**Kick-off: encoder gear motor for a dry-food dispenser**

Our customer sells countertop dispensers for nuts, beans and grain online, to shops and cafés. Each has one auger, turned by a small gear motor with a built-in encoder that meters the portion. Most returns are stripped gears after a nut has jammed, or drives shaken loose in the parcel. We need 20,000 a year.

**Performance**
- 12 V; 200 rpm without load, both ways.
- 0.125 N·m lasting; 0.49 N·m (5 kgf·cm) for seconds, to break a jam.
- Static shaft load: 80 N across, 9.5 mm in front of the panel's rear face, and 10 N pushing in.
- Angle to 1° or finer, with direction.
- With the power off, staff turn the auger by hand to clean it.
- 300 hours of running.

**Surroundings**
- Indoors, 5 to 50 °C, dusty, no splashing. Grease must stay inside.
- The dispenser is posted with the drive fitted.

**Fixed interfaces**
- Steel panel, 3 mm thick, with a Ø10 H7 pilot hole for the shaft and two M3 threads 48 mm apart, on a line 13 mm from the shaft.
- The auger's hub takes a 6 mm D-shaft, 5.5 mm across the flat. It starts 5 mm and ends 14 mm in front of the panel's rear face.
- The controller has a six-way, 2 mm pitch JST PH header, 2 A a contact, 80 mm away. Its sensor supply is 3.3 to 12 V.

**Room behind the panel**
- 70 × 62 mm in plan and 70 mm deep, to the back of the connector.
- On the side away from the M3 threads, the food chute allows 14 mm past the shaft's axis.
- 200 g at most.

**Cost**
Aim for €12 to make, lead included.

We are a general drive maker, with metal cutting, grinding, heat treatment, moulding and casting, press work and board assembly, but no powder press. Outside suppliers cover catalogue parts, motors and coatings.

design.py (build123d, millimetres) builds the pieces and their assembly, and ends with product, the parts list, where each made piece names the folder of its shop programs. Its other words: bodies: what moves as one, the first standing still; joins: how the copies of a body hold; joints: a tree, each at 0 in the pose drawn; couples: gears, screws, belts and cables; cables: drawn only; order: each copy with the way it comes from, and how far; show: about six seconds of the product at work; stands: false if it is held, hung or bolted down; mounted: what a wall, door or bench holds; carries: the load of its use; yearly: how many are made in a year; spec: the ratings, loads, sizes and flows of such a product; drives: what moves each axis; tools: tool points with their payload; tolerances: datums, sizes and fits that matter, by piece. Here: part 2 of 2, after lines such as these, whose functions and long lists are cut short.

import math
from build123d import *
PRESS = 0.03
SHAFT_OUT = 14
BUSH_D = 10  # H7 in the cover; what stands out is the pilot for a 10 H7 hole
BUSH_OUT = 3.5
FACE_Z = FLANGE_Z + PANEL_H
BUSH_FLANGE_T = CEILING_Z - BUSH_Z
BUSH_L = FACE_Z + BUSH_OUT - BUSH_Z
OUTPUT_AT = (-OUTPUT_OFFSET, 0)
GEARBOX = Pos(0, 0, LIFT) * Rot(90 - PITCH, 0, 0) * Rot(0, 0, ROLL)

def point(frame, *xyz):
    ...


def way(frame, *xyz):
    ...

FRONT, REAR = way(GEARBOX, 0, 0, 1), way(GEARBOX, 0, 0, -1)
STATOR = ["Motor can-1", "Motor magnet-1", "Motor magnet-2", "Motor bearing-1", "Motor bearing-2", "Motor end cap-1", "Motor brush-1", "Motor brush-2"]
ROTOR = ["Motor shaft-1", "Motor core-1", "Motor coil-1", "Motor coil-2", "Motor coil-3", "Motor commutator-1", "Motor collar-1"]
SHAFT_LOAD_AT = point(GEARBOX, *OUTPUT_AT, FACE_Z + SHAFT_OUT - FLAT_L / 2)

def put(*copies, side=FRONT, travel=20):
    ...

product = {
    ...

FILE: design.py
    "order": [
        {"put": ["Case-1"]},
        put("Rear bush-1"),  # both bushes go in on a stepped mandrel, which keeps their bores at size
        put("Gear pin-1", "Collared pin-1"),
        {"group": "encoder", "steps": [{"put": ["Encoder board-1"]}, put("Socket-1", side=REAR)]},
        {"group": "motor", "steps": [
            {"put": STATOR + ROTOR},
            put("Motor pinion-1"),  # pressed flush, with the shaft's rear end on an anvil
            put("@encoder", side=REAR),
            put("Encoder magnet-1", "Magnet hub-1", side=REAR)]},  # pressed home, with the shaft's front end on the anvil
        put("@motor", side=REAR),
        put("Motor screw-1", "Motor screw-2"),
        {"group": "first cluster", "steps": [{"put": ["Second pinion-1"]}, put("First wheel-1", side=REAR)]},
        put("@first cluster"),  # each pin is greased before its cluster goes on
        {"group": "second cluster", "steps": [{"put": ["Third pinion-1"]}, put("Second wheel-1", side=REAR)]},
        put("@second cluster"),
        put("Rear shim-1"),
        {"group": "output", "steps": [{"put": ["Output shaft-1"]}, put("Output wheel-1", side=REAR)]},
        put("@output"),
        put("Front shim-1", travel=25),
        {"group": "cover", "steps": [{"put": ["Cover-1"]}, put("Front bush-1", side=REAR, travel=25)]},
        put("@cover", travel=35),  # the teeth are greased first; the grease isn't drawn
        put("Case screw-1", "Case screw-2", "Case screw-3", side=REAR),
        put("Plug-1", side=REAR),
        put("Plug-2", side=[0, 0, 1]),  # the lead comes with both plugs on it, and this one goes into the host
    ],
    "show": [{"move": {"output": 720}, "seconds": 3}, {"move": {"output": 630}, "seconds": 1}, {"move": {"output": 0}, "seconds": 2.5}],
    "tools": [{"on": "Output shaft-1", "at": SHAFT_LOAD_AT, "payload_kg": 8}],  # the shaft's static side load; it carries no tool
    "carries": [{"on": ["Output shaft-1"], "newtons": 80, "way": way(GEARBOX, 0, -1, 0)}],
    # The front bush's seat is 10 s7, as on sintered bushes to ISO 2795; it stays tight in the cover's H7 bore when the zinc is warm
    "tolerances": {"Front bush": {"features": [{"at": [(BUSH_D + PRESS) / 2, 0, (BUSH_FLANGE_T + BUSH_L - BUSH_OUT) / 2], "size": "js7"}]}},
    "stands": False,
    "mounted": ["Cover-1"],
    "spec": {
        "grams": 160,
        "volts": 12,
        "watts": 4.9,
        "loads": [
            {"joint": "output", "newton_metres": 0.49},
            {"on": "Output shaft-1", "newtons": 80, "way": way(GEARBOX, 0, -1, 0), "at": SHAFT_LOAD_AT},
            {"on": "Output shaft-1", "newtons": 10, "way": REAR, "at": point(GEARBOX, *OUTPUT_AT, FACE_Z + SHAFT_OUT)},
        ],
    },
}
